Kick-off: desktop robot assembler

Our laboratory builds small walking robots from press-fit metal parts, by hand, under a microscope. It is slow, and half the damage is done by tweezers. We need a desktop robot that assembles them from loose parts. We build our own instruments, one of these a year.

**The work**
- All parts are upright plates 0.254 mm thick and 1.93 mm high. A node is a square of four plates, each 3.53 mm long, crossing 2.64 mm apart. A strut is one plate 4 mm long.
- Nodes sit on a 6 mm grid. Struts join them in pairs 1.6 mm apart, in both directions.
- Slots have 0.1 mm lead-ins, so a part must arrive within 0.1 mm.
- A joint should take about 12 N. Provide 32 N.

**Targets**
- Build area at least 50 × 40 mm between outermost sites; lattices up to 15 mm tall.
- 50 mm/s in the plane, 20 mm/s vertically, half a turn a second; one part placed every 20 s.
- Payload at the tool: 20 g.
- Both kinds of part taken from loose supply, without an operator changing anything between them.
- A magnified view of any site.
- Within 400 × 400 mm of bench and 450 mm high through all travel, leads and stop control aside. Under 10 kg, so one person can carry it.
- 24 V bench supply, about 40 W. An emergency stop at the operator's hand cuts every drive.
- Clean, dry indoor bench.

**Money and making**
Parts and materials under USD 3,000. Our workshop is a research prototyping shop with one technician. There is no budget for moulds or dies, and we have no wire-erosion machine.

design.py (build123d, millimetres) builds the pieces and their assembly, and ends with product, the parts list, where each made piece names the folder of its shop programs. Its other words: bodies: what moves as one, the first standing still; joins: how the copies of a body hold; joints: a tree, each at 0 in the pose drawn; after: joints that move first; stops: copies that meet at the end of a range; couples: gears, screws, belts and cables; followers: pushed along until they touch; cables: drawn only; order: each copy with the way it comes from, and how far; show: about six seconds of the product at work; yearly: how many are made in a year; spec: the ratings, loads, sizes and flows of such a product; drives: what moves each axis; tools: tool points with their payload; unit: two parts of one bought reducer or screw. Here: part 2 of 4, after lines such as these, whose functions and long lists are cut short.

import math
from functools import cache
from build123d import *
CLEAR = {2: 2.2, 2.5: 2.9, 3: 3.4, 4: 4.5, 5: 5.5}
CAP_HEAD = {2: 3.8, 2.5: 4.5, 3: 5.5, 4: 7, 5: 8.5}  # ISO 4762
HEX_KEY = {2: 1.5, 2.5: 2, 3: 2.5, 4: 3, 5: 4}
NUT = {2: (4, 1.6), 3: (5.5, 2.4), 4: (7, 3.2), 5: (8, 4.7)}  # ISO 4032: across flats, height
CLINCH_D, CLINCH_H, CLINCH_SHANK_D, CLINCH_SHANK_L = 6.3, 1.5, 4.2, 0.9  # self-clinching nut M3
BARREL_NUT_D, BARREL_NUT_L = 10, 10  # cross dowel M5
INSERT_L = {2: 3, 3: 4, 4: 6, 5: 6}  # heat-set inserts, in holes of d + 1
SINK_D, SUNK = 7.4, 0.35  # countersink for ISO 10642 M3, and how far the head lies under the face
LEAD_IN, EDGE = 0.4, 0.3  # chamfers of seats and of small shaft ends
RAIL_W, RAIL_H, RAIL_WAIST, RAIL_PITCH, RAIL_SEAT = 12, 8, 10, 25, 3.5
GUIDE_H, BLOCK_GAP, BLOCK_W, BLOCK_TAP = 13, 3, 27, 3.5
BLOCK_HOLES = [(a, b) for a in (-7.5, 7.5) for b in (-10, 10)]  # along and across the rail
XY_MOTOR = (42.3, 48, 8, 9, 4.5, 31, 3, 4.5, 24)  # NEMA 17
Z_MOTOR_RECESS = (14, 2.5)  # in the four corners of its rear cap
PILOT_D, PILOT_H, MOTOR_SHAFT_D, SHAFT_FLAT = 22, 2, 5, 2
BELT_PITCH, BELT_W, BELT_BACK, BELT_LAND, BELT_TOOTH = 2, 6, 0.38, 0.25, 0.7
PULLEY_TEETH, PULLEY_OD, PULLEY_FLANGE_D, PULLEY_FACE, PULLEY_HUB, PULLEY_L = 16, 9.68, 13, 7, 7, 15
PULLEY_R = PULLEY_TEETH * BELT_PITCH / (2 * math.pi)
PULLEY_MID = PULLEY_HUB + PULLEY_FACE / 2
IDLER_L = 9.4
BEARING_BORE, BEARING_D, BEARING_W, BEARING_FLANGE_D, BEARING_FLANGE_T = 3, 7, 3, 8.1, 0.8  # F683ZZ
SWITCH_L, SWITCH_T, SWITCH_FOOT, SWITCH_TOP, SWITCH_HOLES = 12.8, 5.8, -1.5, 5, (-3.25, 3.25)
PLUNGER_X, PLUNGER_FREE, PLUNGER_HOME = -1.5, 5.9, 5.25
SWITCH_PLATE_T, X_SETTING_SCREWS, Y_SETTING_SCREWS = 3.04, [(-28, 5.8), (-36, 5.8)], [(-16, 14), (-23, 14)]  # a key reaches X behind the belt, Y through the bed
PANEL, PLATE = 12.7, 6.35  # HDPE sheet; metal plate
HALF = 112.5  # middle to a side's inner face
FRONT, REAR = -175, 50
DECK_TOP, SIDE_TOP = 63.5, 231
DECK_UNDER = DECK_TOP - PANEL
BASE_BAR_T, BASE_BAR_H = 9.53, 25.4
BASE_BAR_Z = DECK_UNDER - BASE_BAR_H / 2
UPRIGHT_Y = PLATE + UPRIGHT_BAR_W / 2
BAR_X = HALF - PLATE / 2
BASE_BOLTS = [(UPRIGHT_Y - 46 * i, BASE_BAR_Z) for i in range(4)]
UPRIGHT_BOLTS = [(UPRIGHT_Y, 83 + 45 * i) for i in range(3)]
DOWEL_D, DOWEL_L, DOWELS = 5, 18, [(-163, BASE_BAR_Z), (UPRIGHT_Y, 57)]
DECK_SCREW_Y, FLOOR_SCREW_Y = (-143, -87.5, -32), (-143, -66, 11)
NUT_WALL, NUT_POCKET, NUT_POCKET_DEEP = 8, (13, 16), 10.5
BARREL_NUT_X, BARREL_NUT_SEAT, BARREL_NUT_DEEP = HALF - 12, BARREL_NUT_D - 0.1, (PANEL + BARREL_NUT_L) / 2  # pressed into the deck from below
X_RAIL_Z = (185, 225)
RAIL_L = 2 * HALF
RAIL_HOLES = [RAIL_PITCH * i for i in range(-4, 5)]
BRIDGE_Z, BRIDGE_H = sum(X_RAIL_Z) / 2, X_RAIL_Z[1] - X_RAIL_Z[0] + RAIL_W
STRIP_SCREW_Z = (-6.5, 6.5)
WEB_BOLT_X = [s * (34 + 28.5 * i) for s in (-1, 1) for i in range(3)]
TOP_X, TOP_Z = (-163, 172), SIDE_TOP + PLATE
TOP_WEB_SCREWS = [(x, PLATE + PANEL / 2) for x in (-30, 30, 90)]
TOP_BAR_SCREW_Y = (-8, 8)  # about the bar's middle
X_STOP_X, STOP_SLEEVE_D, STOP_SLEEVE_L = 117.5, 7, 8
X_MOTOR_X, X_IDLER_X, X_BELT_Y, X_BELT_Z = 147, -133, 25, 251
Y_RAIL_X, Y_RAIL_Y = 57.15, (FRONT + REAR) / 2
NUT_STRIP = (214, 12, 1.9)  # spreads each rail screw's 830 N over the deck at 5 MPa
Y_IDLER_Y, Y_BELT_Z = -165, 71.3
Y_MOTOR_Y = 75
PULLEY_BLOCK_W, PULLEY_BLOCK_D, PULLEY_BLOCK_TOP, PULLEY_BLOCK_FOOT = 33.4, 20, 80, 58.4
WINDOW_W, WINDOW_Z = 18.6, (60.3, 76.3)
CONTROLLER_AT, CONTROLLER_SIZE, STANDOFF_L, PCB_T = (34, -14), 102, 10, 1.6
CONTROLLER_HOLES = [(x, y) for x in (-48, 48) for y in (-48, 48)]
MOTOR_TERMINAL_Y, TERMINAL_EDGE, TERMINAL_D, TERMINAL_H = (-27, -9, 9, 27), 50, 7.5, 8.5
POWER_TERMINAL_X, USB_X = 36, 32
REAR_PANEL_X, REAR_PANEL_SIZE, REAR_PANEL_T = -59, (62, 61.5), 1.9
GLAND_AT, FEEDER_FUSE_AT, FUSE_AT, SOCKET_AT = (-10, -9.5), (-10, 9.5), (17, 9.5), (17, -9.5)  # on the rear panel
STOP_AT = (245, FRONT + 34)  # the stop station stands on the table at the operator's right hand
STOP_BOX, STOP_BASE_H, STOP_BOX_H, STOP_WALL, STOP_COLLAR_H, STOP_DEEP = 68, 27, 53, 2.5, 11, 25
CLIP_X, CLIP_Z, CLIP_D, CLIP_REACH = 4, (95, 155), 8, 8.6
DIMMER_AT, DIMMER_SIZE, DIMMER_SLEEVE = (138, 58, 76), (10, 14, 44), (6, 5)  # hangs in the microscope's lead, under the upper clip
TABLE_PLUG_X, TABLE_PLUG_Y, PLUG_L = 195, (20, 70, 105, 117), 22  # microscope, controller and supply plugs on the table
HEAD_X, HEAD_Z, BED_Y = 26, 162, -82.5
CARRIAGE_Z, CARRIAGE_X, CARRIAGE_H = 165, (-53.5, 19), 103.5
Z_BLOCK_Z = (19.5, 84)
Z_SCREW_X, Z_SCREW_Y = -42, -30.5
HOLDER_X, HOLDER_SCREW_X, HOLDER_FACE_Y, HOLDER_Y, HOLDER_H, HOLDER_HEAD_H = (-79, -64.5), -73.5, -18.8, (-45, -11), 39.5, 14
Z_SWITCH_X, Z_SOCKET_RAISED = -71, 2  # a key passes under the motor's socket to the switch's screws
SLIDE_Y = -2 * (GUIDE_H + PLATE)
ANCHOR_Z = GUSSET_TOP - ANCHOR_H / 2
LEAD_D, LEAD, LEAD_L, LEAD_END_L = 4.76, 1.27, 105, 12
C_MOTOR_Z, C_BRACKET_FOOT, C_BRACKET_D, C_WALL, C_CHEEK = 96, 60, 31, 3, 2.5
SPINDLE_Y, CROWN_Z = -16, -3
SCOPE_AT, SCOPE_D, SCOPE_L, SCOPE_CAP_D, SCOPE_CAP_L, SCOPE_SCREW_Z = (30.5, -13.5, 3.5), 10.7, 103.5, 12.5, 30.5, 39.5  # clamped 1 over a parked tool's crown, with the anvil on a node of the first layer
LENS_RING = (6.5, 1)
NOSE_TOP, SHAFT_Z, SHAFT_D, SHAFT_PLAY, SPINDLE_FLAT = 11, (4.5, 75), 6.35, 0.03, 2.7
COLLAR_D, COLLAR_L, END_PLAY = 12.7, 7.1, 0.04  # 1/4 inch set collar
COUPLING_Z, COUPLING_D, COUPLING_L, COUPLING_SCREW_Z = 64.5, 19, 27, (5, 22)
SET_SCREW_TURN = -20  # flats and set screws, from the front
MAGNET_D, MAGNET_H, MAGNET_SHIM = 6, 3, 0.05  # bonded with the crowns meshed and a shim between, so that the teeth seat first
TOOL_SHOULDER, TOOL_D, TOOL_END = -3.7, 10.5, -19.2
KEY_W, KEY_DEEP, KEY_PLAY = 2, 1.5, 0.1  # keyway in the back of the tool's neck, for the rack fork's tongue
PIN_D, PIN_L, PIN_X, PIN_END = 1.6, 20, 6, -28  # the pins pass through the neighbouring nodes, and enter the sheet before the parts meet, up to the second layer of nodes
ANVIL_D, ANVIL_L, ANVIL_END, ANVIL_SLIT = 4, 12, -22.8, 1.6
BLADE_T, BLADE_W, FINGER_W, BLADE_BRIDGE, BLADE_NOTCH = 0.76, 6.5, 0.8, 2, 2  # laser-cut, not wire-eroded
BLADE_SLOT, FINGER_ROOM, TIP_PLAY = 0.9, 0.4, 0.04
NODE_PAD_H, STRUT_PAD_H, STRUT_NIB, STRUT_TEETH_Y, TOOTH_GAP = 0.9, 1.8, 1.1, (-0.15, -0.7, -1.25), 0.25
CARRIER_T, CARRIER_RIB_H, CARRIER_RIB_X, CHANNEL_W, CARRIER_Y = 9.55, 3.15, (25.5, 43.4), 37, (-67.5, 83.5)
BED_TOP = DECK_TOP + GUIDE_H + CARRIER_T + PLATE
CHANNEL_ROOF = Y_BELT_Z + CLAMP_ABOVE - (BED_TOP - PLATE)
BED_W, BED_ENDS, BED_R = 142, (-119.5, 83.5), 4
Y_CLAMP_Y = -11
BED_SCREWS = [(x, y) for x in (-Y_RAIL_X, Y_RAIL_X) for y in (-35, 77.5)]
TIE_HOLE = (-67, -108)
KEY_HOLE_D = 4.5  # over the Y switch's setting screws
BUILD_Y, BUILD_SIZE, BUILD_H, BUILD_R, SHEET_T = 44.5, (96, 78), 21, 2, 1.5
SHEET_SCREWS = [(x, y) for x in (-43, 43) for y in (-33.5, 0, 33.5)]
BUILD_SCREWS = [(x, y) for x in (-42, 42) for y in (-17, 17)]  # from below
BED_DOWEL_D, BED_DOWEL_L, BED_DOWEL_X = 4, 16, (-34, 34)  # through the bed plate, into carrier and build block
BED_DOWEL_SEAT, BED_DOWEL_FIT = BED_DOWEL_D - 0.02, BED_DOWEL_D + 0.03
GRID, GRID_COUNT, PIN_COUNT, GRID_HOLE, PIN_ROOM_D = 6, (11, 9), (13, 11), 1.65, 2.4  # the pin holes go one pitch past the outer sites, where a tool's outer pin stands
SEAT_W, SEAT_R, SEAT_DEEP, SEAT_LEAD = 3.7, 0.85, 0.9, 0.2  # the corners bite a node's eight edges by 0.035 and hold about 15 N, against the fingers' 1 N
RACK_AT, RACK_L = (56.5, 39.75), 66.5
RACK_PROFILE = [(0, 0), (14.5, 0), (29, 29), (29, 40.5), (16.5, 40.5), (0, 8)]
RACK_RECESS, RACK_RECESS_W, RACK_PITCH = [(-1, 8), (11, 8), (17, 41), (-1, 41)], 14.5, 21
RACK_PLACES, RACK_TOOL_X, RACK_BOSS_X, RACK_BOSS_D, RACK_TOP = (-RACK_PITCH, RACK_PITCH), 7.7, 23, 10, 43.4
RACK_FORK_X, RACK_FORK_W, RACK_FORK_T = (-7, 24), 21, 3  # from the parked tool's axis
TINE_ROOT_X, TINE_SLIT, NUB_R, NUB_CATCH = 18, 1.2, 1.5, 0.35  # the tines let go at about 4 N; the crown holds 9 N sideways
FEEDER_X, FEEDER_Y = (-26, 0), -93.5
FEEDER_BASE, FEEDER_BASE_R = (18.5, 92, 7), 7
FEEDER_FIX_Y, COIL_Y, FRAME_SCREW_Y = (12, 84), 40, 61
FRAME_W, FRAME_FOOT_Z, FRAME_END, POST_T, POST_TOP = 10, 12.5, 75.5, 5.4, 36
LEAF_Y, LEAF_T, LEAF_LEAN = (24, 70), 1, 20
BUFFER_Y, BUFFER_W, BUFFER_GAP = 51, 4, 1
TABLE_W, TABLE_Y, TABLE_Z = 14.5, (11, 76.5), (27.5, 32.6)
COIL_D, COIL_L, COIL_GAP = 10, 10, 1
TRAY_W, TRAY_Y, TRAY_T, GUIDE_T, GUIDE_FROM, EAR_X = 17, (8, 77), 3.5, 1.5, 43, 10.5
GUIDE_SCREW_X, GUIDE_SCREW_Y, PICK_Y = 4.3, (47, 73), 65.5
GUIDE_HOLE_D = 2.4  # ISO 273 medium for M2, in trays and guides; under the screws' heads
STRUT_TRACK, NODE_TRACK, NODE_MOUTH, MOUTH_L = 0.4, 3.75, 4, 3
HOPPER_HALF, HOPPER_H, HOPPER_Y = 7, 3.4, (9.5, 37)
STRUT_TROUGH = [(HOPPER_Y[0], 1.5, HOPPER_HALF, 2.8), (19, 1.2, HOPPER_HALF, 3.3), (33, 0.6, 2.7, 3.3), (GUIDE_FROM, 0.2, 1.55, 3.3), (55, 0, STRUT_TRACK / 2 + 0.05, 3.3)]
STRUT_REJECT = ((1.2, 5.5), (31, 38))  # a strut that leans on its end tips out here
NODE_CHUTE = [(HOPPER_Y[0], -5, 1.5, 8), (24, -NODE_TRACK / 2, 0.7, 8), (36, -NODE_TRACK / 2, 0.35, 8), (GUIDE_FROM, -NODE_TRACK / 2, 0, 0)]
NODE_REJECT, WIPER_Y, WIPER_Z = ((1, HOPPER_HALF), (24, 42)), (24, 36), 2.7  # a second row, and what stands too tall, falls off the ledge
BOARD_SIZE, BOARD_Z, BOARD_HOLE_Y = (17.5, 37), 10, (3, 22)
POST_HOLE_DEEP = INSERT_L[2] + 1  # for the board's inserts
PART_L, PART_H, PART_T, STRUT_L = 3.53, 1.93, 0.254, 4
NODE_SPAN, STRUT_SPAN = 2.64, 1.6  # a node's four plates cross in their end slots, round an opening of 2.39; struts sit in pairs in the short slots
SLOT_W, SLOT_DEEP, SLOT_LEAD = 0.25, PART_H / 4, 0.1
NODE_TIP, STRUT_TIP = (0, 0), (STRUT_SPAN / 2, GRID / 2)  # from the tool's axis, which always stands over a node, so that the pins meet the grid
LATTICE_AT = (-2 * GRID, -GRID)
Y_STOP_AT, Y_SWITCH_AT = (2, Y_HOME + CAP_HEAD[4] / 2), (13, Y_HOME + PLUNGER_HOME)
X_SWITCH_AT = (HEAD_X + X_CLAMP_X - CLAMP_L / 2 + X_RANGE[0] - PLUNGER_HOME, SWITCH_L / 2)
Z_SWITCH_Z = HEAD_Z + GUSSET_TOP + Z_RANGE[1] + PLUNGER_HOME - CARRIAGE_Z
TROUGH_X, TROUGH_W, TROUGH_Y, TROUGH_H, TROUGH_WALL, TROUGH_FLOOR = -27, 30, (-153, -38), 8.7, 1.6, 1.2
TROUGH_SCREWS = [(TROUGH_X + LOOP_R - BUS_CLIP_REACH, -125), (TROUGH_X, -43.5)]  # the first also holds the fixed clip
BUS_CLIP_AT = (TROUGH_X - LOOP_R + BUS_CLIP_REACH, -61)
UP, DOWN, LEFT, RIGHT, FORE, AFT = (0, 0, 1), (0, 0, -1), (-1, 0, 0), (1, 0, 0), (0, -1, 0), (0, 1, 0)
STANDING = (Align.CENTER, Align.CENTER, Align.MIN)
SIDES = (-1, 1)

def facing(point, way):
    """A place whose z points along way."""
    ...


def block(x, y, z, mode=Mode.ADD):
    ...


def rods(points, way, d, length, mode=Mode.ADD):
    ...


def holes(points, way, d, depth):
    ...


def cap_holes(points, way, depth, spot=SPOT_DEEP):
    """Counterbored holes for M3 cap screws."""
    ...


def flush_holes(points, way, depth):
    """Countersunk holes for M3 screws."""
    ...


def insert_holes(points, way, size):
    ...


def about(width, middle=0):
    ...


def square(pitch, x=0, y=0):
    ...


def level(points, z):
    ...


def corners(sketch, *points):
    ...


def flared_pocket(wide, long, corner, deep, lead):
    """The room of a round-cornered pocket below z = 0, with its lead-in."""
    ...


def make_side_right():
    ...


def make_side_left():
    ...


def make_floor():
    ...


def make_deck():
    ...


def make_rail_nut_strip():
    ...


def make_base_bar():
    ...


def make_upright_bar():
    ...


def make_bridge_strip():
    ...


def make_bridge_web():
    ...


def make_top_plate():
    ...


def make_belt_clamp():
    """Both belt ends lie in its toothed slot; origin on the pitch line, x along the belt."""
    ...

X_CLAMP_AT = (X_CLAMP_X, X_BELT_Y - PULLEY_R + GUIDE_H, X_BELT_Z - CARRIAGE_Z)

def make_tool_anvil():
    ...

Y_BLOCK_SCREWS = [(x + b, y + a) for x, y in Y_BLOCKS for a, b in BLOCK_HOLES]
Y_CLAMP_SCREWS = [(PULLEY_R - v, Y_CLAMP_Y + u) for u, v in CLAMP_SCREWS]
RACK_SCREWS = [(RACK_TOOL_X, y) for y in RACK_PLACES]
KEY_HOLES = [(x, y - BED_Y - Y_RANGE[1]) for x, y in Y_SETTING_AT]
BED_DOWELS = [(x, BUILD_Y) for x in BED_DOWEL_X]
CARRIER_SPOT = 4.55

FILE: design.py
def make_bed_carrier():
    """Top on z = 0; two ribs locate the blocks, and the channel passes over the pulley block."""
    with BuildPart() as carrier:
        block(about(BED_W), CARRIER_Y, (-CARRIER_T, 0))
        for s in SIDES:
            block(sorted(s * x for x in CARRIER_RIB_X), CARRIER_Y, (-CARRIER_T - CARRIER_RIB_H, 0))
        block(about(CHANNEL_W), CARRIER_Y, (-CARRIER_T, CHANNEL_ROOF), Mode.SUBTRACT)
        cap_holes(level(Y_BLOCK_SCREWS, 0), DOWN, CARRIER_T, CARRIER_SPOT)
        cap_holes(level(Y_CLAMP_SCREWS, 0), DOWN, CARRIER_T)
        holes(level(BED_SCREWS + [BUS_CLIP_AT], 0), DOWN, 3, CARRIER_T + CARRIER_RIB_H)
        holes(level(KEY_HOLES, 0), DOWN, KEY_HOLE_D, CARRIER_T + CARRIER_RIB_H)
        holes(level(BED_DOWELS, 0), DOWN, BED_DOWEL_FIT, CARRIER_T + CARRIER_RIB_H)
    return carrier.part


def make_bed_plate():
    with BuildPart() as bed:
        block(about(BED_W), BED_ENDS, (-PLATE, 0))
        fillet(bed.edges().filter_by(Axis.Z), BED_R)
        holes(level(BED_SCREWS + [TIE_HOLE], 0), DOWN, CLEAR[3], PLATE)
        holes(level(KEY_HOLES, 0), DOWN, KEY_HOLE_D, PLATE)
        holes(level(BED_DOWELS, 0), DOWN, BED_DOWEL_SEAT, PLATE)
        holes([(x, FEEDER_Y + FEEDER_FIX_Y[1], 0) for x in FEEDER_X], DOWN, 3, PLATE)
        flush_holes([(x, FEEDER_Y + FEEDER_FIX_Y[0], -PLATE) for x in FEEDER_X], UP, PLATE)
        flush_holes([(x, BUILD_Y + y, -PLATE) for x, y in BUILD_SCREWS], UP, PLATE)
        flush_holes([(RACK_AT[0] + x, RACK_AT[1] + y, -PLATE) for x, y in RACK_SCREWS], UP, PLATE)
    return bed.part


def make_build_block():
    with BuildPart() as body:
        with BuildSketch():
            RectangleRounded(*BUILD_SIZE, BUILD_R)
        extrude(amount=BUILD_H)
        holes(level(SHEET_SCREWS, BUILD_H), DOWN, 4, 13)
        holes(level(BUILD_SCREWS, 0), UP, 3, 13)
        holes([(x, 0, 0) for x in BED_DOWEL_X], UP, BED_DOWEL_FIT, BED_DOWEL_L / 2)
        with GridLocations(GRID, GRID, *PIN_COUNT):  # room for the tool's pins under each hole of the sheet
            holes([(0, 0, BUILD_H)], DOWN, PIN_ROOM_D, 3.5)
    return body.part


def make_build_sheet():
    with BuildPart() as sheet:
        with BuildSketch():
            RectangleRounded(*BUILD_SIZE, BUILD_R)
            with Locations(*SHEET_SCREWS):
                Circle(CLEAR[4] / 2, mode=Mode.SUBTRACT)
        extrude(amount=SHEET_T)
        with Locations((0, 0, SHEET_T)), GridLocations(GRID, GRID, *GRID_COUNT):  # seats for the nodes
            add(flared_pocket(SEAT_W, SEAT_W, SEAT_R, SEAT_DEEP, SEAT_LEAD), mode=Mode.SUBTRACT)
        with Locations((0, 0, SHEET_T)), GridLocations(GRID, GRID, *PIN_COUNT):  # holes for a tool's pins, in the seats' floors and in a ring round them
            holes([(0, 0, 0)], DOWN, GRID_HOLE, SHEET_T)
    return sheet.part


def make_tool_rack():
    bosses = [(RACK_BOSS_X, y, RACK_TOP) for y in RACK_PLACES]
    with BuildPart() as rack:
        with BuildSketch(Plane.XZ):
            Polygon(*RACK_PROFILE, align=None)
        extrude(amount=RACK_L / 2, both=True)
        with BuildSketch(*[Plane.XZ.offset(i * RACK_PITCH) for i in (-1, 0, 1)]):
            Polygon(*RACK_RECESS, align=None)
        extrude(amount=RACK_RECESS_W / 2, both=True, mode=Mode.SUBTRACT)
        rods(bosses, DOWN, RACK_BOSS_D, 4)
        insert_holes(bosses, DOWN, 4)
        insert_holes(level(RACK_SCREWS, 0), UP, 3)
    return rack.part


def make_rack_fork():
    """Takes a tool between its crown and the tops of its pins: a tongue clocks it, and a nub on each sprung tine keeps it in. Origin on the tool's axis."""
    tip, w, slot = RACK_FORK_X[0], RACK_FORK_W / 2, TOOL_D / 2 + KEY_PLAY
    tongue, nub = slot - KEY_DEEP + KEY_PLAY, TOOL_D / 2 + NUB_R
    with BuildPart() as fork:
        with BuildSketch() as outline:
            Polygon((tip, -w), (RACK_FORK_X[1], -w), (RACK_FORK_X[1], w), (tip, w), align=None)
            fillet(outline.vertices(), 1.5)
            Circle(slot, mode=Mode.SUBTRACT)
            Polygon((0, -slot), (0, slot), (tip + 2, slot), (tip, slot + 1), (tip, -slot - 1), (tip + 2, -slot), align=None, mode=Mode.SUBTRACT)
            with Locations(*[(TINE_ROOT_X / 2, s * (slot - TINE_SLIT / 2)) for s in SIDES]):
                SlotCenterToCenter(TINE_ROOT_X, TINE_SLIT, mode=Mode.SUBTRACT)
            with Locations(*[(-math.sqrt(nub ** 2 - (nub - NUB_CATCH) ** 2), s * (nub - NUB_CATCH)) for s in SIDES]):
                Circle(NUB_R)
            with Locations((tongue, 0)):
                Rectangle(KEY_DEEP, KEY_W, align=(Align.MIN, Align.CENTER))
            chamfer(corners(outline, *[(tongue, s * KEY_W / 2) for s in SIDES]), EDGE)
            with Locations((RACK_BOSS_X - RACK_TOOL_X, 0)):
                Circle(CLEAR[4] / 2, mode=Mode.SUBTRACT)
        extrude(amount=RACK_FORK_T)
    return fork.part


def make_feeder_base():
    wide, long, high = FEEDER_BASE
    with BuildPart() as base:
        block(about(wide), (0, long), (0, high))
        fillet(base.edges().filter_by(Axis.Z), FEEDER_BASE_R)
        holes([(0, FEEDER_FIX_Y[0], 0)], UP, 3, high)
        holes([(0, FEEDER_FIX_Y[1], 0)], UP, CLEAR[3], high)
        cap_holes([(0, y, 0) for y in (COIL_Y, FRAME_SCREW_Y)], UP, high, high / 2)
    return base.part


GUIDE_SCREWS = [(s * GUIDE_SCREW_X, y) for s in SIDES for y in GUIDE_SCREW_Y]
ARMATURE_Z = FRAME_FOOT_Z + COIL_L + COIL_GAP


def make_feeder_frame():
    """Foot, board post, two leaning leaves and the table that they let shake, in one piece."""
    foot, lean = FEEDER_BASE[2], (TABLE_Z[0] - FRAME_FOOT_Z) * math.tan(math.radians(LEAF_LEAN))
    with BuildPart() as frame:
        block(about(FRAME_W), (PCB_T, FRAME_END), (foot, FRAME_FOOT_Z))
        block(about(FRAME_W - 3), (PCB_T, PCB_T + POST_T), (foot, POST_TOP))
        with BuildSketch(Plane.YZ):
            for y in LEAF_Y:
                Polygon((y, FRAME_FOOT_Z), (y + LEAF_T, FRAME_FOOT_Z), (y + LEAF_T - lean, TABLE_Z[0]), (y - lean, TABLE_Z[0]), align=None)
        extrude(amount=FRAME_W / 2, both=True)
        block(about(TABLE_W), TABLE_Y, TABLE_Z)
        # A knock is caught before the leaves yield: rearward by this lug on its pillar, forward by the tray on the post.
        block(about(FRAME_W), (BUFFER_Y, BUFFER_Y + BUFFER_W + 1), (foot, TABLE_Z[0] - 2 * BUFFER_GAP))
        block(about(BUFFER_W), (BUFFER_Y - BUFFER_GAP - BUFFER_W, BUFFER_Y - BUFFER_GAP), (ARMATURE_Z, TABLE_Z[0]))
        rods([(0, COIL_Y, ARMATURE_Z + 1)], UP, FRAME_W - 1, TABLE_Z[0] - ARMATURE_Z)
        holes([(0, COIL_Y, ARMATURE_Z)], UP, MAGNET_D + 0.2, MAGNET_H)
        holes([(0, COIL_Y, foot)], UP, CLEAR[3], FRAME_FOOT_Z - foot)
        insert_holes([(0, FRAME_SCREW_Y, foot)], UP, 3)
        holes([(0, PCB_T, BOARD_Z + z) for z in BOARD_HOLE_Y], AFT, 3, POST_HOLE_DEEP)
        holes(level(GUIDE_SCREWS, TABLE_Z[0]), UP, 3, TABLE_Z[1] - TABLE_Z[0])
    return frame.part


TRAY_EDGE = [(TRAY_W / 2, PICK_Y - 6), (EAR_X, PICK_Y - 3), (EAR_X, PICK_Y + 3), (TRAY_W / 2 - 0.5, PICK_Y + 7), (TRAY_W / 2 - 1.5, TRAY_Y[1])]


def pin_places(tip):
    """Where a tool's pins stand when its tip is over the track."""
    return [(s * PIN_X - tip[0], PICK_Y, 0) for s in SIDES]


def tray_blank(tip):
    """A block for the hopper, and the seat of the guide; the track's floor is z = 0."""
    with BuildPart() as tray:
        with BuildSketch(Plane.XY.offset(-TRAY_T)):
            Polygon((0, TRAY_Y[0]), (TRAY_W / 2, TRAY_Y[0]), *TRAY_EDGE, (0, TRAY_Y[1]), align=None)
            mirror(about=Plane.YZ)
        extrude(amount=TRAY_T + HOPPER_H)
        with BuildSketch(Plane.YZ):
            Polygon((GUIDE_FROM, 0), (TRAY_Y[1], 0), (TRAY_Y[1], HOPPER_H), (HOPPER_Y[1], HOPPER_H), (GUIDE_FROM, GUIDE_T), align=None)
        extrude(amount=EAR_X, both=True, mode=Mode.SUBTRACT)
        holes(level(GUIDE_SCREWS, 0), DOWN, GUIDE_HOLE_D, TRAY_T)
        holes(pin_places(tip), DOWN, PIN_ROOM_D, TRAY_T)
    return tray.part


def chute(sections):
    """The room over a floor that is given as (y, its points from left to right)."""
    with BuildPart() as room:
        for y, floor in sections:
            with BuildSketch(Plane.XZ.offset(-y)):
                Polygon(*floor, (floor[-1][0], HOPPER_H + 1), (floor[0][0], HOPPER_H + 1), align=None)
        loft(ruled=True)
    return room.part


def strut_trough(rows):
    return chute([(y, [(-half, rim), (-STRUT_TRACK / 2, keel), (STRUT_TRACK / 2, keel), (half, rim)]) for y, keel, half, rim in rows])


def make_feeder_tray():
    """For nodes. What is rejected gathers in the opening, on the frame's table, and is put back by hand."""
    fence, ledge = -NODE_TRACK / 2, NODE_REJECT[0][0]
    with BuildPart() as tray:
        add(tray_blank(NODE_TIP))
        add(chute([(y, [(x, z + x * math.tan(math.radians(bank))) for x in (left, HOPPER_HALF)]) for y, left, z, bank in NODE_CHUTE]), mode=Mode.SUBTRACT)
        block(*NODE_REJECT, (-TRAY_T, HOPPER_H), Mode.SUBTRACT)
        with BuildSketch(Plane.XY.offset(WIPER_Z)):  # wiper, 2.2 over the floor
            Polygon((fence - 1, WIPER_Y[0]), (fence, WIPER_Y[0]), (ledge, WIPER_Y[1]), (ledge, HOPPER_Y[1]), (fence - 1, HOPPER_Y[1]), align=None)
        extrude(amount=HOPPER_H - WIPER_Z)
    return tray.part


def make_strut_feeder_tray():
    with BuildPart() as tray:
        add(tray_blank(STRUT_TIP))
        add(strut_trough(STRUT_TROUGH[:-1]), mode=Mode.SUBTRACT)
        for s in SIDES:
            block(sorted(s * x for x in STRUT_REJECT[0]), STRUT_REJECT[1], (-TRAY_T, HOPPER_H), Mode.SUBTRACT)
    return tray.part


def finger_room(wide, track, pick):
    """Cuts the gap for the gripper's fingers across a track, with a lead-in where the track goes on."""
    near, far = about(BLADE_T + 0.44, pick)
    Polygon((-wide / 2, near), (wide / 2, near), (wide / 2, far), (track / 2 + 0.2, far), (track / 2, far + 0.5),
            (-track / 2, far + 0.5), (-track / 2 - 0.2, far), (-wide / 2, far), align=None, mode=Mode.SUBTRACT)


def make_strut_guide():
    """It is set on the tool's pins, and the tray's V lined up with it by a feeler blade, before their screws are tightened."""
    pick = PICK_Y + STRUT_TIP[1]
    with BuildPart() as guide:
        with BuildSketch():
            Polygon((0, GUIDE_FROM + 0.1), (TRAY_W / 2, GUIDE_FROM + 0.1), *TRAY_EDGE, (0, TRAY_Y[1]), align=None)
            mirror(about=Plane.YZ)
            finger_room(2 * (STRUT_NIB + FINGER_ROOM), STRUT_TRACK - 0.1, pick)
        extrude(amount=GUIDE_T)
        (y, _, half, rim), slot = STRUT_TROUGH[-2:]
        add(strut_trough([(y, -0.1, half + 0.1, rim), (slot[0], -0.1, *slot[2:]), (pick + STRUT_L / 2, -0.1, *slot[2:])]), mode=Mode.SUBTRACT)  # a step down from the tray's V
        holes(level(GUIDE_SCREWS, 0), UP, GUIDE_HOLE_D, GUIDE_T)
        holes(pin_places(STRUT_TIP), UP, GRID_HOLE + 0.1, GUIDE_T)
    return guide.part


def make_node_guide():
    """One half of a split track; the other is the same piece turned over. Both are set on the tool's pins before their screws are tightened."""
    start, end = GUIDE_FROM + 0.1, PICK_Y + PART_L / 2
    with BuildPart() as guide:
        with BuildSketch():
            Polygon((NODE_MOUTH / 2, start), (TRAY_W / 2, start), *TRAY_EDGE, (0.1, TRAY_Y[1]), (0.1, end), (NODE_TRACK / 2, end), (NODE_TRACK / 2, start + MOUTH_L), align=None)
            finger_room(BLADE_W + 2 * FINGER_ROOM, NODE_TRACK, PICK_Y)
            with Locations(*[(GUIDE_SCREW_X, y) for y in GUIDE_SCREW_Y]):
                Circle(GUIDE_HOLE_D / 2, mode=Mode.SUBTRACT)
            with Locations((PIN_X, PICK_Y)):
                Circle(GRID_HOLE / 2, mode=Mode.SUBTRACT)
        extrude(amount=GUIDE_T)
    return guide.part


def make_feeder_board():
    with BuildPart() as board:
        block(about(BOARD_SIZE[0]), (0, BOARD_SIZE[1]), (0, PCB_T))
        holes([(0, y, 0) for y in BOARD_HOLE_Y], UP, CLEAR[2], PCB_T)
    return board.part


# ---------------------------------------------------------------- bought fasteners
def hex_prism(flats, z, height):
    with BuildPart() as prism:
        with BuildSketch(Plane.XY.offset(z)):
            RegularPolygon(flats / 2, 6, major_radius=False)
        extrude(amount=height)
    return prism.part


@cache
def make_cap_screw(d, length, head_h=None):
    high = head_h or d
    with BuildPart() as screw:
        Cylinder(CAP_HEAD[d] / 2, high, align=STANDING)
        chamfer(screw.edges().sort_by(Axis.Z)[-1], d / 12)
        rods([(0, 0, 0)], DOWN, d, length)
        add(hex_prism(HEX_KEY[d], 0.45 * high, high), mode=Mode.SUBTRACT)
    return screw.part


@cache
def make_button_screw(d, length, flange_d=0):
    """ISO 7380; with a flange, ISO 7380-2."""
    r, high, key = 0.95 * d, 0.55 * d, {3: 2, 5: 3}[d]
    with BuildPart() as screw:
        with BuildSketch(Plane.XZ):
            with BuildLine():
                Polyline((0.4 * d, high), (0, high), (0, -length), (d / 2, -length), (d / 2, 0), (r, 0), (r, 0.08 * d))
                RadiusArc((0.4 * d, high), (r, 0.08 * d), 1.1 * d)
            make_face()
        revolve(axis=Axis.Z)
        if flange_d:
            Cylinder(flange_d / 2, 0.2 * d, align=STANDING)
        add(hex_prism(key, 0.4 * high, high), mode=Mode.SUBTRACT)
    return screw.part


@cache
def make_flush_screw(length):
    with BuildPart() as screw:  # ISO 10642 M3
        Cone(1.5, 3.35, 1.85, align=(Align.CENTER, Align.CENTER, Align.MAX))
        rods([(0, 0, 0)], DOWN, 3, length)
        add(hex_prism(2, -1.3, 2), mode=Mode.SUBTRACT)
    return screw.part


@cache
def make_set_screw(length):
    with BuildPart() as screw:  # ISO 4026 M3
        rods([(0, 0, 0)], DOWN, 3, length)
        chamfer(screw.edges().sort_by(Axis.Z)[0], 0.35)
        add(hex_prism(1.5, -1.2, 2), mode=Mode.SUBTRACT)
    return screw.part


@cache
def make_nut(d, flats=None, high=None, nylon=0):
    flats, high = flats or NUT[d][0], high or NUT[d][1]
    with BuildPart() as nut:
        Cylinder(0.58 * flats, high, align=STANDING)
        chamfer(nut.edges().filter_by(GeomType.CIRCLE), 0.07 * flats)
        add(hex_prism(flats, 0, high), mode=Mode.INTERSECT)
        if nylon:
            Cylinder(0.46 * flats, high + nylon, align=STANDING)
        holes([(0, 0, 0)], UP, d, high + nylon)
    return nut.part


@cache
def make_clinch_nut():
    with BuildPart() as nut:
        Cylinder(CLINCH_D / 2, CLINCH_H, align=STANDING)
        rods([(0, 0, 0)], DOWN, CLINCH_SHANK_D, CLINCH_SHANK_L)
        holes([(0, 0, CLINCH_H)], DOWN, 3, CLINCH_H + CLINCH_SHANK_L)
    return nut.part


@cache
def make_barrel_nut():
    """Slotted end on z = 0, thread along x."""
    with BuildPart() as nut:
        rods([(0, 0, 0)], DOWN, BARREL_NUT_D, BARREL_NUT_L)
        chamfer(nut.edges().filter_by(GeomType.CIRCLE), 0.5)
        holes([(-BARREL_NUT_D, 0, -BARREL_NUT_L / 2)], RIGHT, 5, 2 * BARREL_NUT_D)
        Box(2 * BARREL_NUT_D, 1.5, 3, mode=Mode.SUBTRACT)
    return nut.part


@cache
def make_ring(bore, d, length):
    """A washer, sleeve or insert on z = 0."""
    with BuildPart() as ring:
        Cylinder(d / 2, length, align=STANDING)
        holes([(0, 0, 0)], UP, bore, length)
    return ring.part


@cache
def make_insert(d):
    with BuildPart() as insert:
        rods([(0, 0, 0)], DOWN, d + 1, INSERT_L[d])
        holes([(0, 0, 0)], DOWN, d, INSERT_L[d])
    return insert.part


@cache
def make_pin(d, length, edge):
    """A dowel, alignment pin or disc magnet on z = 0."""
    with BuildPart() as pin:
        Cylinder(d / 2, length, align=STANDING)
        chamfer(pin.edges().filter_by(GeomType.CIRCLE), edge)
    return pin.part


@cache
def make_standoff():
    with BuildPart() as standoff:
        add(hex_prism(5.5, 0, STANDOFF_L))
        holes([(0, 0, 0)], UP, 3, STANDOFF_L)
    return standoff.part


@cache
def make_cable_clip(bore, reach, screw=0):
    with BuildPart() as clip:  # P-clip, its loop along y
        rods([(reach, -5, bore / 2 + 1)], AFT, bore + 2, 10)
        block((-4, reach), about(10), (0, 2))
        holes([(reach, -5, bore / 2 + 1)], AFT, bore, 10)
        if screw:
            holes([(0, 0, 0)], UP, CLEAR[screw], 2)
    return clip.part


# ---------------------------------------------------------------- bought guides
def rail_bar(length, play):
    """The rail's section, grown by the play, along x."""
    w, waist, h = RAIL_W / 2 + play, RAIL_WAIST / 2 + play, RAIL_H
    with BuildPart() as bar:
        with BuildSketch(Plane.YZ):
            Polygon((0, 0), (w, 0), (w, 0.45 * h), (waist, 0.58 * h), (waist, 0.68 * h), (w, 0.8 * h), (w, h - 0.4 + play), (w - 0.4, h + play), (0, h + play), align=None)
            mirror(about=Plane.YZ)
        extrude(amount=length / 2, both=True)
    return bar.part


def make_rail(length, stations):
    with BuildPart() as rail:
        block(about(length), about(RAIL_W), (0, RAIL_H))
        chamfer(rail.edges().filter_by(Axis.Z) + rail.edges().filter_by(Axis.Y).group_by(Axis.Z)[-1], LEAD_IN)
        add(rail_bar(length, 0), mode=Mode.INTERSECT)
        with Locations(*[(x, 0, RAIL_H) for x in stations]):
            CounterBoreHole(3.5 / 2, 6 / 2, RAIL_H - RAIL_SEAT)
    return rail.part


@cache
def make_guide_block(length):
    with BuildPart() as body:
        block(about(length), about(BLOCK_W), (BLOCK_GAP, GUIDE_H))
        chamfer(body.edges().filter_by(Axis.X).group_by(Axis.Z)[-1], 0.3)
        add(rail_bar(length, 0.05), mode=Mode.SUBTRACT)
        holes(level(BLOCK_HOLES, GUIDE_H), DOWN, 3, BLOCK_TAP)
    return body.part


@cache
def make_block_ends(inner, outer):
    """The pair of ball-return caps, or of wipers, of a ball block."""
    with BuildPart() as ends:
        block(about(outer), about(BLOCK_W - 0.6), (BLOCK_GAP, GUIDE_H - 0.5))
        block(about(inner), about(BLOCK_W), (0, GUIDE_H), Mode.SUBTRACT)
        add(rail_bar(outer, 0.05), mode=Mode.SUBTRACT)
    return ends.part


# ---------------------------------------------------------------- bought drives
@cache
def make_motor_caps(motor):
    """End caps with their bearings; the flange lies on z = 0, the body below."""
    side, length, front, rear, corner, pitch, thread, deep, shaft = motor
    with BuildPart() as caps:
        block(about(side), about(side), (-front, 0))
        block(about(side), about(side), (-length, rear - length))
        chamfer(caps.edges().filter_by(Axis.Z), corner)
        Cylinder(PILOT_D / 2, PILOT_H, align=STANDING)
        holes([(0, 0, PILOT_H)], DOWN, (MOTOR_SHAFT_D if shaft else 8) + 0.06, length + PILOT_H - 1)
        holes([(0, 0, -length)], UP, MOTOR_SHAFT_D + 0.4, 1)
        holes([(0, 0, -5)], DOWN, 0.55 * side + 0.4, length - 10)
        holes(level(square(pitch), 0), DOWN, thread, deep)
        recess_d, recess = (0.6 * (side - pitch), 1.2) if shaft else Z_MOTOR_RECESS  # for the heads of the tie screws
        holes(level(square(pitch), -length), UP, recess_d, recess)
        rods(level(square(pitch), recess - length), DOWN, (side - pitch) / 2, recess - 0.4)
    return caps.part


@cache
def make_motor_stator(motor):
    side, length, front, rear, corner = motor[:5]
    with BuildPart() as stator:
        block(about(side), about(side), (rear - length, -front))
        chamfer(stator.edges().filter_by(Axis.Z), 1.5 * corner)
        holes([(0, 0, 0)], DOWN, 0.55 * side + 0.4, length)
    return stator.part


@cache
def make_motor_rotor(motor):
    """Rotor with its D-shaft, flat toward -y; or, without a shaft, with the lead nut in its bore."""
    side, length, shaft = motor[0], motor[1], motor[8]
    with BuildPart() as rotor:
        rods([(0, 0, -5.05)], DOWN, 0.55 * side, length - 10.1)
        if shaft:
            rods([(0, 0, shaft)], DOWN, MOTOR_SHAFT_D, shaft + length - 1.5)
            chamfer(rotor.edges().sort_by(Axis.Z)[-1], 0.3)
            block(about(MOTOR_SHAFT_D), (-MOTOR_SHAFT_D, -SHAFT_FLAT), (shaft - 15, shaft), Mode.SUBTRACT)
        else:
            rods([(0, 0, PILOT_H)], DOWN, 8, PILOT_H + length - 1.5)
            holes([(0, 0, PILOT_H)], DOWN, LEAD_D, PILOT_H + length)
    return rotor.part


def make_motor_socket(motor, raised=0):
    """Keyed lead socket with its plug on the rear cap, toward -x."""
    side, length, rear = motor[0], motor[1], motor[3]
    with BuildPart() as socket:
        block((-side / 2 - side / 6, -side / 2), about(7.4), about(rear / 2, rear / 2 - length + raised))
    return socket.part


def make_lead_screw():
    with BuildPart() as screw:
        Cylinder(4 / 2, LEAD_END_L, align=STANDING)
        rods([(0, 0, LEAD_END_L)], UP, LEAD_D, LEAD_L - LEAD_END_L)
        chamfer(screw.edges().sort_by(Axis.Z)[-1], LEAD_IN)
    return screw.part


def toothed_face(z):
    with BuildPart() as teeth:
        with BuildSketch(Plane.XY.offset(z)):
            Circle(PULLEY_OD / 2)
            with PolarLocations(PULLEY_OD / 2, PULLEY_TEETH, 180 / PULLEY_TEETH):
                Polygon((0.3, -0.7), (0.3, 0.7), (-0.75, 0.4), (-0.75, -0.4), align=None, mode=Mode.SUBTRACT)
        extrude(amount=PULLEY_FACE)
    return teeth.part


def make_pulley():
    with BuildPart() as pulley:
        Cylinder(PULLEY_FLANGE_D / 2, PULLEY_HUB, align=STANDING)
        add(toothed_face(PULLEY_HUB))
        rods([(0, 0, PULLEY_L)], DOWN, PULLEY_FLANGE_D, PULLEY_L - PULLEY_HUB - PULLEY_FACE)
        holes([(0, 0, 0)], UP, MOTOR_SHAFT_D, PULLEY_L)
        holes([(0, 0, 3)], FORE, 3, PULLEY_FLANGE_D)
    return pulley.part


def make_idler_wheel():
    with BuildPart() as wheel:
        add(toothed_face(-PULLEY_FACE / 2))
        for s in SIDES:
            rods([(0, 0, s * PULLEY_FACE / 2)], (0, 0, s), PULLEY_FLANGE_D, 0.8)
        Cylinder(2.15, IDLER_L, mode=Mode.SUBTRACT)
    return wheel.part


def make_belt(centres):
    """Round two pulleys, at the origin and at x = centres; its ends butt in the clamp."""
    def spot(s, out):
        lap, s = divmod(s, centres + math.pi * PULLEY_R)
        turn = max(s - centres, 0) / PULLEY_R
        x, y = min(s, centres) + (PULLEY_R + out) * math.sin(turn), (PULLEY_R + out) * math.cos(turn)
        return (centres - x, -y) if lap else (x, y)

    tooth = [(-0.58, 0), (-0.3, BELT_TOOTH), (0.3, BELT_TOOTH), (0.58, 0)]
    teeth = round(2 * centres / BELT_PITCH) + PULLEY_TEETH
    with BuildPart() as belt:
        with BuildSketch():
            with Locations((centres / 2, 0)):
                SlotCenterToCenter(centres, 2 * (PULLEY_R + BELT_BACK))
            inside = [spot((k + 0.5) * BELT_PITCH + u, -BELT_LAND - h) for k in range(teeth) for u, h in tooth]
            Polygon(*inside[::-1], align=None, mode=Mode.SUBTRACT)
        extrude(amount=BELT_W / 2, both=True)
    return belt.part


@cache
def make_flanged_ring(bore, d, length, flange_d, flange_t):
    """A flanged bush or a bearing's outer ring: the flange bears on z = 0, the body lies below."""
    with BuildPart() as ring:
        rods([(0, 0, 0)], DOWN, d, length)
        chamfer(ring.edges().sort_by(Axis.Z)[0], 0.2)
        Cylinder(flange_d / 2, flange_t, align=STANDING)
        holes([(0, 0, flange_t)], DOWN, bore, length + flange_t)
    return ring.part

def make_collar():
    with BuildPart() as collar:
        Cylinder(COLLAR_D / 2, COLLAR_L, align=STANDING)
        chamfer(collar.edges().filter_by(GeomType.CIRCLE), 0.3)
        holes([(0, 0, 0)], UP, SHAFT_D, COLLAR_L)
        holes([(0, 0, COLLAR_L / 2)], FORE, 3, COLLAR_D)
    return collar.part


def make_coupling():
    with BuildPart() as coupling:
        Cylinder(COUPLING_D / 2, COUPLING_L, align=STANDING)
        chamfer(coupling.edges().filter_by(GeomType.CIRCLE), 0.5)
        holes([(0, 0, 0)], UP, MOTOR_SHAFT_D, COUPLING_L)
        holes([(0, 0, 0)], UP, SHAFT_D, COUPLING_L / 2)
        for i in range(5):
            with Locations(Location((0, 0, 9.5 + 2 * i), (0, 0, 180 * i))):
                block(about(COUPLING_D, 3), about(COUPLING_D), about(0.5), Mode.SUBTRACT)
        holes([(0, 0, z) for z in COUPLING_SCREW_Z], FORE, 3, COUPLING_D)
    return coupling.part


def make_coil():
    with BuildPart() as coil:
        Cylinder(COIL_D / 2, COIL_L, align=STANDING)
        holes([(0, 0, 0)], UP, 3, 4)
    return coil.part


# ---------------------------------------------------------------- bought electrics
def make_switch_case():
    with BuildPart() as case:
        block(about(SWITCH_L), (SWITCH_FOOT, SWITCH_TOP), (0, SWITCH_T))
        chamfer(case.edges().filter_by(Axis.Z), 0.4)
        for x in (-5.08, 0, 5.08):
            block(about(0.5, x), (SWITCH_FOOT - 3.5, SWITCH_FOOT), about(1.2, SWITCH_T / 2))
        holes([(x, 0, 0) for x in SWITCH_HOLES], UP, 2.1, SWITCH_T)
        holes([(PLUNGER_X, SWITCH_TOP, SWITCH_T / 2)], FORE, 1.7, 1.9)
    return case.part


def make_switch_plunger():
    with BuildPart() as plunger:
        rods([(PLUNGER_X, PLUNGER_FREE, SWITCH_T / 2)], FORE, 1.6, 2.1)
        fillet(plunger.edges().sort_by(Axis.Y)[-1], 0.3)
    return plunger.part


def make_casing(x, y, z, edge):
    """A small moulded unit on z = 0: connector or sensor."""
    with BuildPart() as casing:
        Box(x, y, z, align=STANDING)
        fillet(casing.edges(), edge)
    return casing.part


def make_dimmer():
    (wide, deep, long), (sleeve_d, sleeve_l) = DIMMER_SIZE, DIMMER_SLEEVE
    with BuildPart() as dimmer:
        with Locations((0, 0, sleeve_l)):
            add(make_casing(wide, deep, long - 2 * sleeve_l, 2))
        block(about(0.3), about(deep), (0, long), Mode.SUBTRACT)  # seam of its two shells
        block(about(0.3), about(deep - 1), (sleeve_l + 1.5, long - sleeve_l - 1.5))
        rods([(0, 0, 0)], UP, sleeve_d, long)  # strain reliefs
    return dimmer.part


def make_scope_barrel():
    with BuildPart() as barrel:
        Cylinder(SCOPE_D / 2, SCOPE_L, align=STANDING)
        chamfer(barrel.edges().sort_by(Axis.Z)[0], 0.6)
        rods([(0, 0, 0)], DOWN, *LENS_RING)
        holes([(0, 0, -LENS_RING[1])], UP, LENS_RING[0] - 2, 2)
    return barrel.part


def make_scope_cap():
    with BuildPart() as cap:  # focus ring and cable end
        Cylinder(SCOPE_CAP_D / 2, 22, align=STANDING)
        rods([(0, 0, SCOPE_CAP_L)], DOWN, SCOPE_CAP_D - 0.6, 7.7)
        chamfer(cap.edges().filter_by(GeomType.CIRCLE), 0.5)
        Cylinder(SCOPE_D / 2 - 0.4, SCOPE_CAP_L, align=STANDING)
    return cap.part


def make_controller_board():
    with BuildPart() as board:
        Box(CONTROLLER_SIZE, CONTROLLER_SIZE, PCB_T, align=STANDING)
        holes(level(CONTROLLER_HOLES, 0), UP, 3.2, PCB_T)
    return board.part


def make_controller_terminals():
    """Plug-in terminals: four motors at the right, supply in front, sensors at the rear, feeders at the left."""
    outer, z = (TERMINAL_EDGE - TERMINAL_D, TERMINAL_EDGE), (PCB_T, PCB_T + TERMINAL_H)
    inner = (-outer[1], -outer[0])
    with BuildPart() as terminals:
        for y in MOTOR_TERMINAL_Y:
            block(outer, about(15, y), z)
        block(about(11, POWER_TERMINAL_X), inner, z)
        block(about(42, -8), outer, z)
        block(inner, about(11), z)
        chamfer(terminals.edges().group_by(Axis.Z)[-1], 1)
    return terminals.part


def make_controller_chips():
    with BuildPart() as chips:  # four stepper drivers, the processor and the regulator's choke
        for y in MOTOR_TERMINAL_Y:
            block(about(6.4, 28), about(9.7, y), (PCB_T, PCB_T + 1.2))
        block(about(14, -14), about(14), (PCB_T, PCB_T + 1.2))
        block(about(8, -10), about(8, -42), (PCB_T, PCB_T + 5))
    return chips.part


def make_controller_cans():
    with BuildPart() as cans:  # capacitors and the USB-B socket
        rods([(14, -43, PCB_T)], UP, 10, 10.5)
        rods([(24, -44, PCB_T)] + [(18, y, PCB_T) for y in MOTOR_TERMINAL_Y], UP, 6.3, 7.7)
        block(about(12, USB_X), (CONTROLLER_SIZE / 2 - 16, CONTROLLER_SIZE / 2), (PCB_T, PCB_T + 11))
        block(about(8, USB_X), (CONTROLLER_SIZE / 2 - 9, CONTROLLER_SIZE / 2), about(7.3, PCB_T + 5.5), Mode.SUBTRACT)
    return cans.part


def make_panel_unit(neck, flange_d, flange_h, deep, mouth=0):
    """Socket, fuse holder or stop switch: flange on z = 0, threaded neck and two tags below."""
    with BuildPart() as unit:
        Cylinder(flange_d / 2, flange_h, align=STANDING)
        chamfer(unit.edges().sort_by(Axis.Z)[-1], 0.5)
        rods([(0, 0, 0)], DOWN, neck, deep)
        for s in SIDES:
            block(about(0.5, 3 * s), about(2.8), (-deep - 4.5, -deep))
        if mouth:
            holes([(0, 0, flange_h)], DOWN, mouth, 10)
    return unit.part


def make_gland(thread_d, flats, long):
    with BuildPart() as gland:
        Cylinder(flats / 2 - 0.2, long, align=STANDING)
        fillet(gland.edges().sort_by(Axis.Z)[-1], flats / 5)
        add(hex_prism(flats, 0, 3.5))
        add(hex_prism(flats, 6, long / 3))
        rods([(0, 0, 0)], DOWN, thread_d, 8)
        holes([(0, 0, long)], DOWN, 4.8, long + 8)
    return gland.part


def make_stop_box():
    with BuildPart() as box:
        Box(STOP_BOX, STOP_BOX, STOP_BASE_H, align=STANDING)
        fillet(box.edges().filter_by(Axis.Z), 5)
        offset(amount=-STOP_WALL, openings=box.faces().sort_by(Axis.Z)[-1])
        holes([(0, STOP_BOX / 2, STOP_BASE_H / 2)], FORE, 20, STOP_WALL)
    return box.part


def make_stop_box_lid():
    with BuildPart() as lid:
        block(about(STOP_BOX), about(STOP_BOX), (STOP_BASE_H, STOP_BOX_H))
        fillet(lid.edges().filter_by(Axis.Z), 5)
        offset(amount=-STOP_WALL, openings=lid.faces().sort_by(Axis.Z)[0])
        fillet(lid.edges().group_by(Axis.Z)[-1], 2)
        holes([(0, 0, STOP_BOX_H)], DOWN, 22.2, STOP_WALL)
        holes(level(square(STOP_BOX - 13), STOP_BOX_H), DOWN, 6, 1.5)
    return lid.part


def make_stop_head():
    with BuildPart() as head:
        rods([(0, 0, STOP_COLLAR_H + 9)], UP, 40, 19)
        fillet(head.edges().sort_by(Axis.Z)[-1], 9.5)
        rods([(0, 0, STOP_COLLAR_H)], UP, 18, 9)
    return head.part


@cache
def make_round_plug(d, pin_d, pin_l):
    """Barrel or banana plug: grip on z = 0, pin below."""
    with BuildPart() as plug:
        Cylinder(d / 2, PLUG_L, align=STANDING)
        chamfer(plug.edges().sort_by(Axis.Z)[-1], d / 5)
        rods([(0, 0, 0)], DOWN, pin_d, pin_l)
        chamfer(plug.edges().sort_by(Axis.Z)[0], LEAD_IN)
    return plug.part


@cache
def make_usb_plug(grip, shell):
    with BuildPart() as plug:
        add(make_casing(*grip, PLUG_L, 1.5))
        block(about(shell[0]), about(shell[1]), (-shell[2], 0))
    return plug.part


def make_cable_tie(wide, high, corner):
    with BuildPart() as tie:
        with BuildSketch():
            RectangleRounded(wide + 1.6, high + 1.6, corner + 0.8)
            RectangleRounded(wide, high, corner, mode=Mode.SUBTRACT)
        extrude(amount=2.5 / 2, both=True)
        block(about(4), (high / 2 + 0.2, high / 2 + 3.7), about(4))
    return tie.part


# ---------------------------------------------------------------- the work
@cache
def part_plate(length, span):
    """An upright plate along x, with two press-fit slots in its upper edge and two in its lower."""
    mouth, edge = SLOT_W / 2 + SLOT_LEAD, PART_H / 2
    with BuildPart() as plate:
        with BuildSketch(Plane.XZ.shift_origin((0, 0, edge))):
            Rectangle(length, PART_H)
            with GridLocations(span, 0, 2, 1), PolarLocations(0, 2):
                Polygon((mouth, edge), (-mouth, edge), (-SLOT_W / 2, edge - SLOT_LEAD), (-SLOT_W / 2, edge - SLOT_DEEP),
                        (SLOT_W / 2, edge - SLOT_DEEP), (SLOT_W / 2, edge - SLOT_LEAD), align=None, mode=Mode.SUBTRACT)
        extrude(amount=PART_T / 2, both=True)
    return plate.part


def make_strut():
    return part_plate(STRUT_L, GRID - NODE_SPAN)


@cache
def make_node():
    with BuildPart() as node:
        with PolarLocations(NODE_SPAN / 2, 4):
            add(part_plate(PART_L, STRUT_SPAN), rotation=(0, 0, 90))
    return node.part


def make_lattice():
    """A cross of five nodes, joined by pairs of struts; the second layer still lacks its middle node."""
    node, strut = make_node(), make_strut()
    with BuildPart() as lattice:
        add(node)
        with PolarLocations(GRID / 2, 4), Locations(*[(0, s * STRUT_SPAN / 2, PART_H / 2) for s in SIDES]):
            add(strut)
        with PolarLocations(GRID, 4), Locations((0, 0, 0), (0, 0, PART_H)):
            add(node)
    return lattice.part


# ---------------------------------------------------------------- places
CARRIAGE = Pos(HEAD_X, -GUIDE_H, CARRIAGE_Z)
SLIDE = Pos(HEAD_X, SLIDE_Y, HEAD_Z)
SPINDLE = SLIDE * Pos(0, SPINDLE_Y, CROWN_Z)
SHAFT = SPINDLE * Rot(0, 0, SET_SCREW_TURN)
BED = Pos(0, BED_Y, BED_TOP)
BUILD = BED * Pos(0, BUILD_Y, 0)
RACK = BED * Pos(*RACK_AT)
TOOLS = [SPINDLE, RACK * Pos(RACK_TOOL_X, RACK_PLACES[0], RACK_TOP + RACK_FORK_T - TOOL_SHOULDER) * Rot(0, 0, -90)]
TIPS = [tool * Pos(*tip, ANVIL_END) for tool, tip in zip(TOOLS, (NODE_TIP, STRUT_TIP))]
LATTICE = BUILD * Pos(*LATTICE_AT, BUILD_H + SHEET_T - SEAT_DEEP)
FEEDERS = [BED * Pos(x, FEEDER_Y, 0) for x in FEEDER_X]
TRACKS = [f * Pos(0, 0, TABLE_Z[1] + TRAY_T) for f in FEEDERS]
GUIDE_PAIR = [Pos(), Pos(0, 0, GUIDE_T) * Rot(0, 180, 0)]
BELT_MOTORS = [Pos(X_MOTOR_X, X_BELT_Y, SIDE_TOP), Pos(0, Y_MOTOR_Y, DECK_UNDER)]
BELT_MOTOR_SOCKETS = [BELT_MOTORS[0] * Rot(0, 0, -90), BELT_MOTORS[1] * Rot(0, 0, 180)]
Z_DRIVE = CARRIAGE * Pos(Z_SCREW_X, Z_SCREW_Y, CARRIAGE_H)
C_DRIVE = SLIDE * Pos(0, SPINDLE_Y, C_MOTOR_Z) * Rot(0, 180, 0)
PULLEYS = [Pos(X_MOTOR_X, X_BELT_Y, X_BELT_Z - PULLEY_MID), Pos(0, Y_MOTOR_Y, Y_BELT_Z - PULLEY_MID), Pos(0, Y_IDLER_Y, Y_BELT_Z - PULLEY_MID)]
X_IDLER = Pos(X_IDLER_X, X_BELT_Y, TOP_Z)
Y_BEARINGS = [facing((0, Y_IDLER_Y, PULLEY_BLOCK_TOP - BEARING_FLANGE_T), UP), facing((0, Y_IDLER_Y, WINDOW_Z[0] - BEARING_W + BEARING_FLANGE_T), DOWN)]
CLAMPS = [CARRIAGE * Pos(*X_CLAMP_AT), Pos(PULLEY_R, BED_Y + Y_CLAMP_Y, Y_BELT_Z) * Rot(0, 0, 90)]
X_RAILS = [facing((0, 0, z), FORE) for z in X_RAIL_Z]
Y_RAILS = [Pos(s * Y_RAIL_X, Y_RAIL_Y, DECK_TOP) * Rot(0, 0, 90) for s in SIDES]
Z_BLOCKS = [CARRIAGE * Plane((0, -PLATE - GUIDE_H, z), UP, AFT).location for z in Z_BLOCK_Z]
SWITCHES = [Pos(*X_SWITCH_AT, TOP_Z + SWITCH_PLATE_T) * Rot(0, 0, -90), Pos(*Y_SWITCH_AT, DECK_TOP + SWITCH_PLATE_T) * Rot(0, 0, 180), CARRIAGE * Plane((Z_SWITCH_X, HOLDER_FACE_Y, Z_SWITCH_Z), LEFT, FORE).location]
HOLDER = CARRIAGE * Pos(HOLDER_SCREW_X, Z_SCREW_Y, CARRIAGE_H)
ANCHOR = SLIDE * Pos(Z_SCREW_X, 0, ANCHOR_Z)
SCOPE = SLIDE * Pos(*SCOPE_AT)
CONTROLLER = Pos(*CONTROLLER_AT, PANEL + STANDOFF_L)
GLAND, FEEDER_FUSE, FUSE, SOCKET = (facing((REAR_PANEL_X + x, REAR + REAR_PANEL_T, DECK_TOP / 2 + z), AFT) for x, z in (GLAND_AT, FEEDER_FUSE_AT, FUSE_AT, SOCKET_AT))
STOP, STOP_GLAND = Pos(*STOP_AT, STOP_BOX_H), Pos(*STOP_AT) * facing((0, STOP_BOX / 2, STOP_BASE_H / 2), AFT)
BUS_CLIPS = [Pos(*TROUGH_SCREWS[0], DECK_TOP + TROUGH_FLOOR), BED * Plane((*BUS_CLIP_AT, -PLATE - CARRIER_T - CARRIER_RIB_H), LEFT, DOWN).location]
CLIPS = [facing((HALF + CLIP_X, REAR, z), AFT) for z in CLIP_Z]
USB = CONTROLLER * facing((USB_X, CONTROLLER_SIZE / 2, PCB_T + 5.5), AFT)
TABLE_PLUGS = [facing((TABLE_PLUG_X + PLUG_L, y, 4), LEFT) for y in TABLE_PLUG_Y]
HEAD_TIE, BED_TIE = SLIDE * facing((6, 14, 197), FORE), BED * facing((TIE_HOLE[0] - 3.2, TIE_HOLE[1], -PLATE / 2), FORE)
LEAD_CLIPS = [SLIDE * facing((13, PLATE, 166), AFT), *[Plane((90 * s, REAR - 5, SIDE_TOP), AFT, DOWN).location for s in SIDES],
              BED * Plane((-57, -98, -PLATE), AFT, DOWN).location]
X_STOPS = [facing((s * X_STOP_X, 0, z), FORE) for s, z in zip(SIDES, X_RAIL_Z)]
BAR_BOLTS = [(-1, y, z) for y, z in BASE_BOLTS + UPRIGHT_BOLTS[1:]] + [(1, y, z) for y, z in BASE_BOLTS + UPRIGHT_BOLTS]  # the left upright's lowest hole is empty
SHELF_SCREWS = [(s, y, z) for ys, z in ((FLOOR_SCREW_Y, PANEL / 2), (DECK_SCREW_Y, DECK_TOP - PANEL / 2)) for s in SIDES for y in ys]
FLANGE_D = 11.8  # ISO 7380-2 M5

if __name__ == "__main__":
    rail, base_bar, upright_bar = make_rail(RAIL_L, RAIL_HOLES), make_base_bar(), make_upright_bar()
    pulley, belt_clamp, collar = make_pulley(), make_belt_clamp(), make_collar()
    switch_case, switch_plunger, motor_socket = make_switch_case(), make_switch_plunger(), make_motor_socket(XY_MOTOR)
    tool_anvil, rack_fork, rail_nut_strip = make_tool_anvil(), make_rack_fork(), make_rail_nut_strip()
    feeder_base, feeder_frame, feeder_board, coil = make_feeder_base(), make_feeder_frame(), make_feeder_board(), make_coil()
    node_guide, strut, node = make_node_guide(), make_strut(), make_node()
    magnet = make_pin(MAGNET_D, MAGNET_H, 0.2)

    assembly = Compound(children=[
        Pos() * make_floor(),  # Floor-1
        Pos(0, 0, DECK_UNDER) * make_deck(),  # Deck-1
        Pos(-HALF, 0, 0) * make_side_left(),  # Side left-1
        Pos(HALF, 0, 0) * make_side_right(),  # Side right-1
        *[Pos(s * (HALF - PLATE + BASE_BAR_T / 2), 0, BASE_BAR_Z) * base_bar for s in SIDES],  # Base bar
        *[Pos(s * BAR_X, UPRIGHT_Y, DECK_UNDER) * upright_bar for s in SIDES],  # Upright bar
        *[facing((s * (HALF - PLATE), y, z), (s, 0, 0)) * make_pin(DOWEL_D, DOWEL_L, 0.5) for s in SIDES for y, z in DOWELS],  # Dowel
        *[facing((s * (HALF + PANEL), y, z), (s, 0, 0)) * make_button_screw(5, 25, FLANGE_D) for s, y, z in BAR_BOLTS],  # Bar bolt
        *[facing((s * (HALF - PLATE), y, z), (-s, 0, 0)) * Rot(0, 0, 30) * make_nut(5, nylon=1.5) for s, y, z in BAR_BOLTS],  # Bar nut
        *[facing((s * (HALF + PANEL), y, z), (s, 0, 0)) * make_button_screw(5, 30, FLANGE_D) for s, y, z in SHELF_SCREWS],  # Side screw
        *[facing((s * (HALF - NUT_WALL), y, PANEL / 2), (-s, 0, 0)) * make_nut(5) for s in SIDES for y in FLOOR_SCREW_Y],  # Cross nut
        *[facing((s * BARREL_NUT_X, y, DECK_UNDER + BARREL_NUT_DEEP - BARREL_NUT_L), DOWN) * make_barrel_nut() for s in SIDES for y in DECK_SCREW_Y],  # Barrel nut
        Pos(0, 0, BRIDGE_Z) * make_bridge_strip(),  # Bridge strip-1
        *[facing((s * BAR_X, 0, BRIDGE_Z + z), FORE) * make_button_screw(3, 12) for s in SIDES for z in STRIP_SCREW_Z],  # Strip screw
        Pos(0, PLATE, BRIDGE_Z) * make_bridge_web(),  # Bridge web-1
        *[facing((x, 0, BRIDGE_Z), FORE) * make_cap_screw(4, 25) for x in WEB_BOLT_X],  # Web bolt
        *[facing((x, PLATE + PANEL, BRIDGE_Z), AFT) * make_nut(4) for x in WEB_BOLT_X],  # Web nut
        Pos(0, 0, SIDE_TOP) * make_top_plate(),  # Top plate-1
        *[Pos(x, y, TOP_Z) * make_cap_screw(3, 16) for x, y in TOP_WEB_SCREWS],  # Top screw
        *[Pos(s * BAR_X, UPRIGHT_Y + y, TOP_Z - SUNK) * make_flush_screw(12) for s in SIDES for y in TOP_BAR_SCREW_Y],  # Top flush screw

        *[place * rail for place in X_RAILS],  # X rail
        *[place * Pos(x, 0, RAIL_SEAT) * make_cap_screw(3, 8) for place in X_RAILS for x in RAIL_HOLES],  # X rail screw
        *[place * make_ring(4.3, STOP_SLEEVE_D, STOP_SLEEVE_L) for place in X_STOPS],  # X stop sleeve
        *[place * Pos(0, 0, STOP_SLEEVE_L) * make_cap_screw(4, 25) for place in X_STOPS],  # X stop screw
        *[place * rail for place in Y_RAILS],  # Y rail
        *[place * Pos(x, 0, RAIL_SEAT) * make_cap_screw(3, 20) for place in Y_RAILS for x in RAIL_HOLES],  # Y rail screw
        *[place * Pos(0, 0, -PANEL - NUT_STRIP[2]) * rail_nut_strip for place in Y_RAILS],  # Rail nut strip
        *[place * facing((x, 0, -PANEL - NUT_STRIP[2]), DOWN) * make_clinch_nut() for place in Y_RAILS for x in RAIL_HOLES],  # Y rail nut
        Pos(*Y_STOP_AT, DECK_TOP) * make_cap_screw(4, 12),  # Y stop screw-1

        *[place * make_motor_caps(XY_MOTOR) for place in BELT_MOTORS],  # Belt motor caps
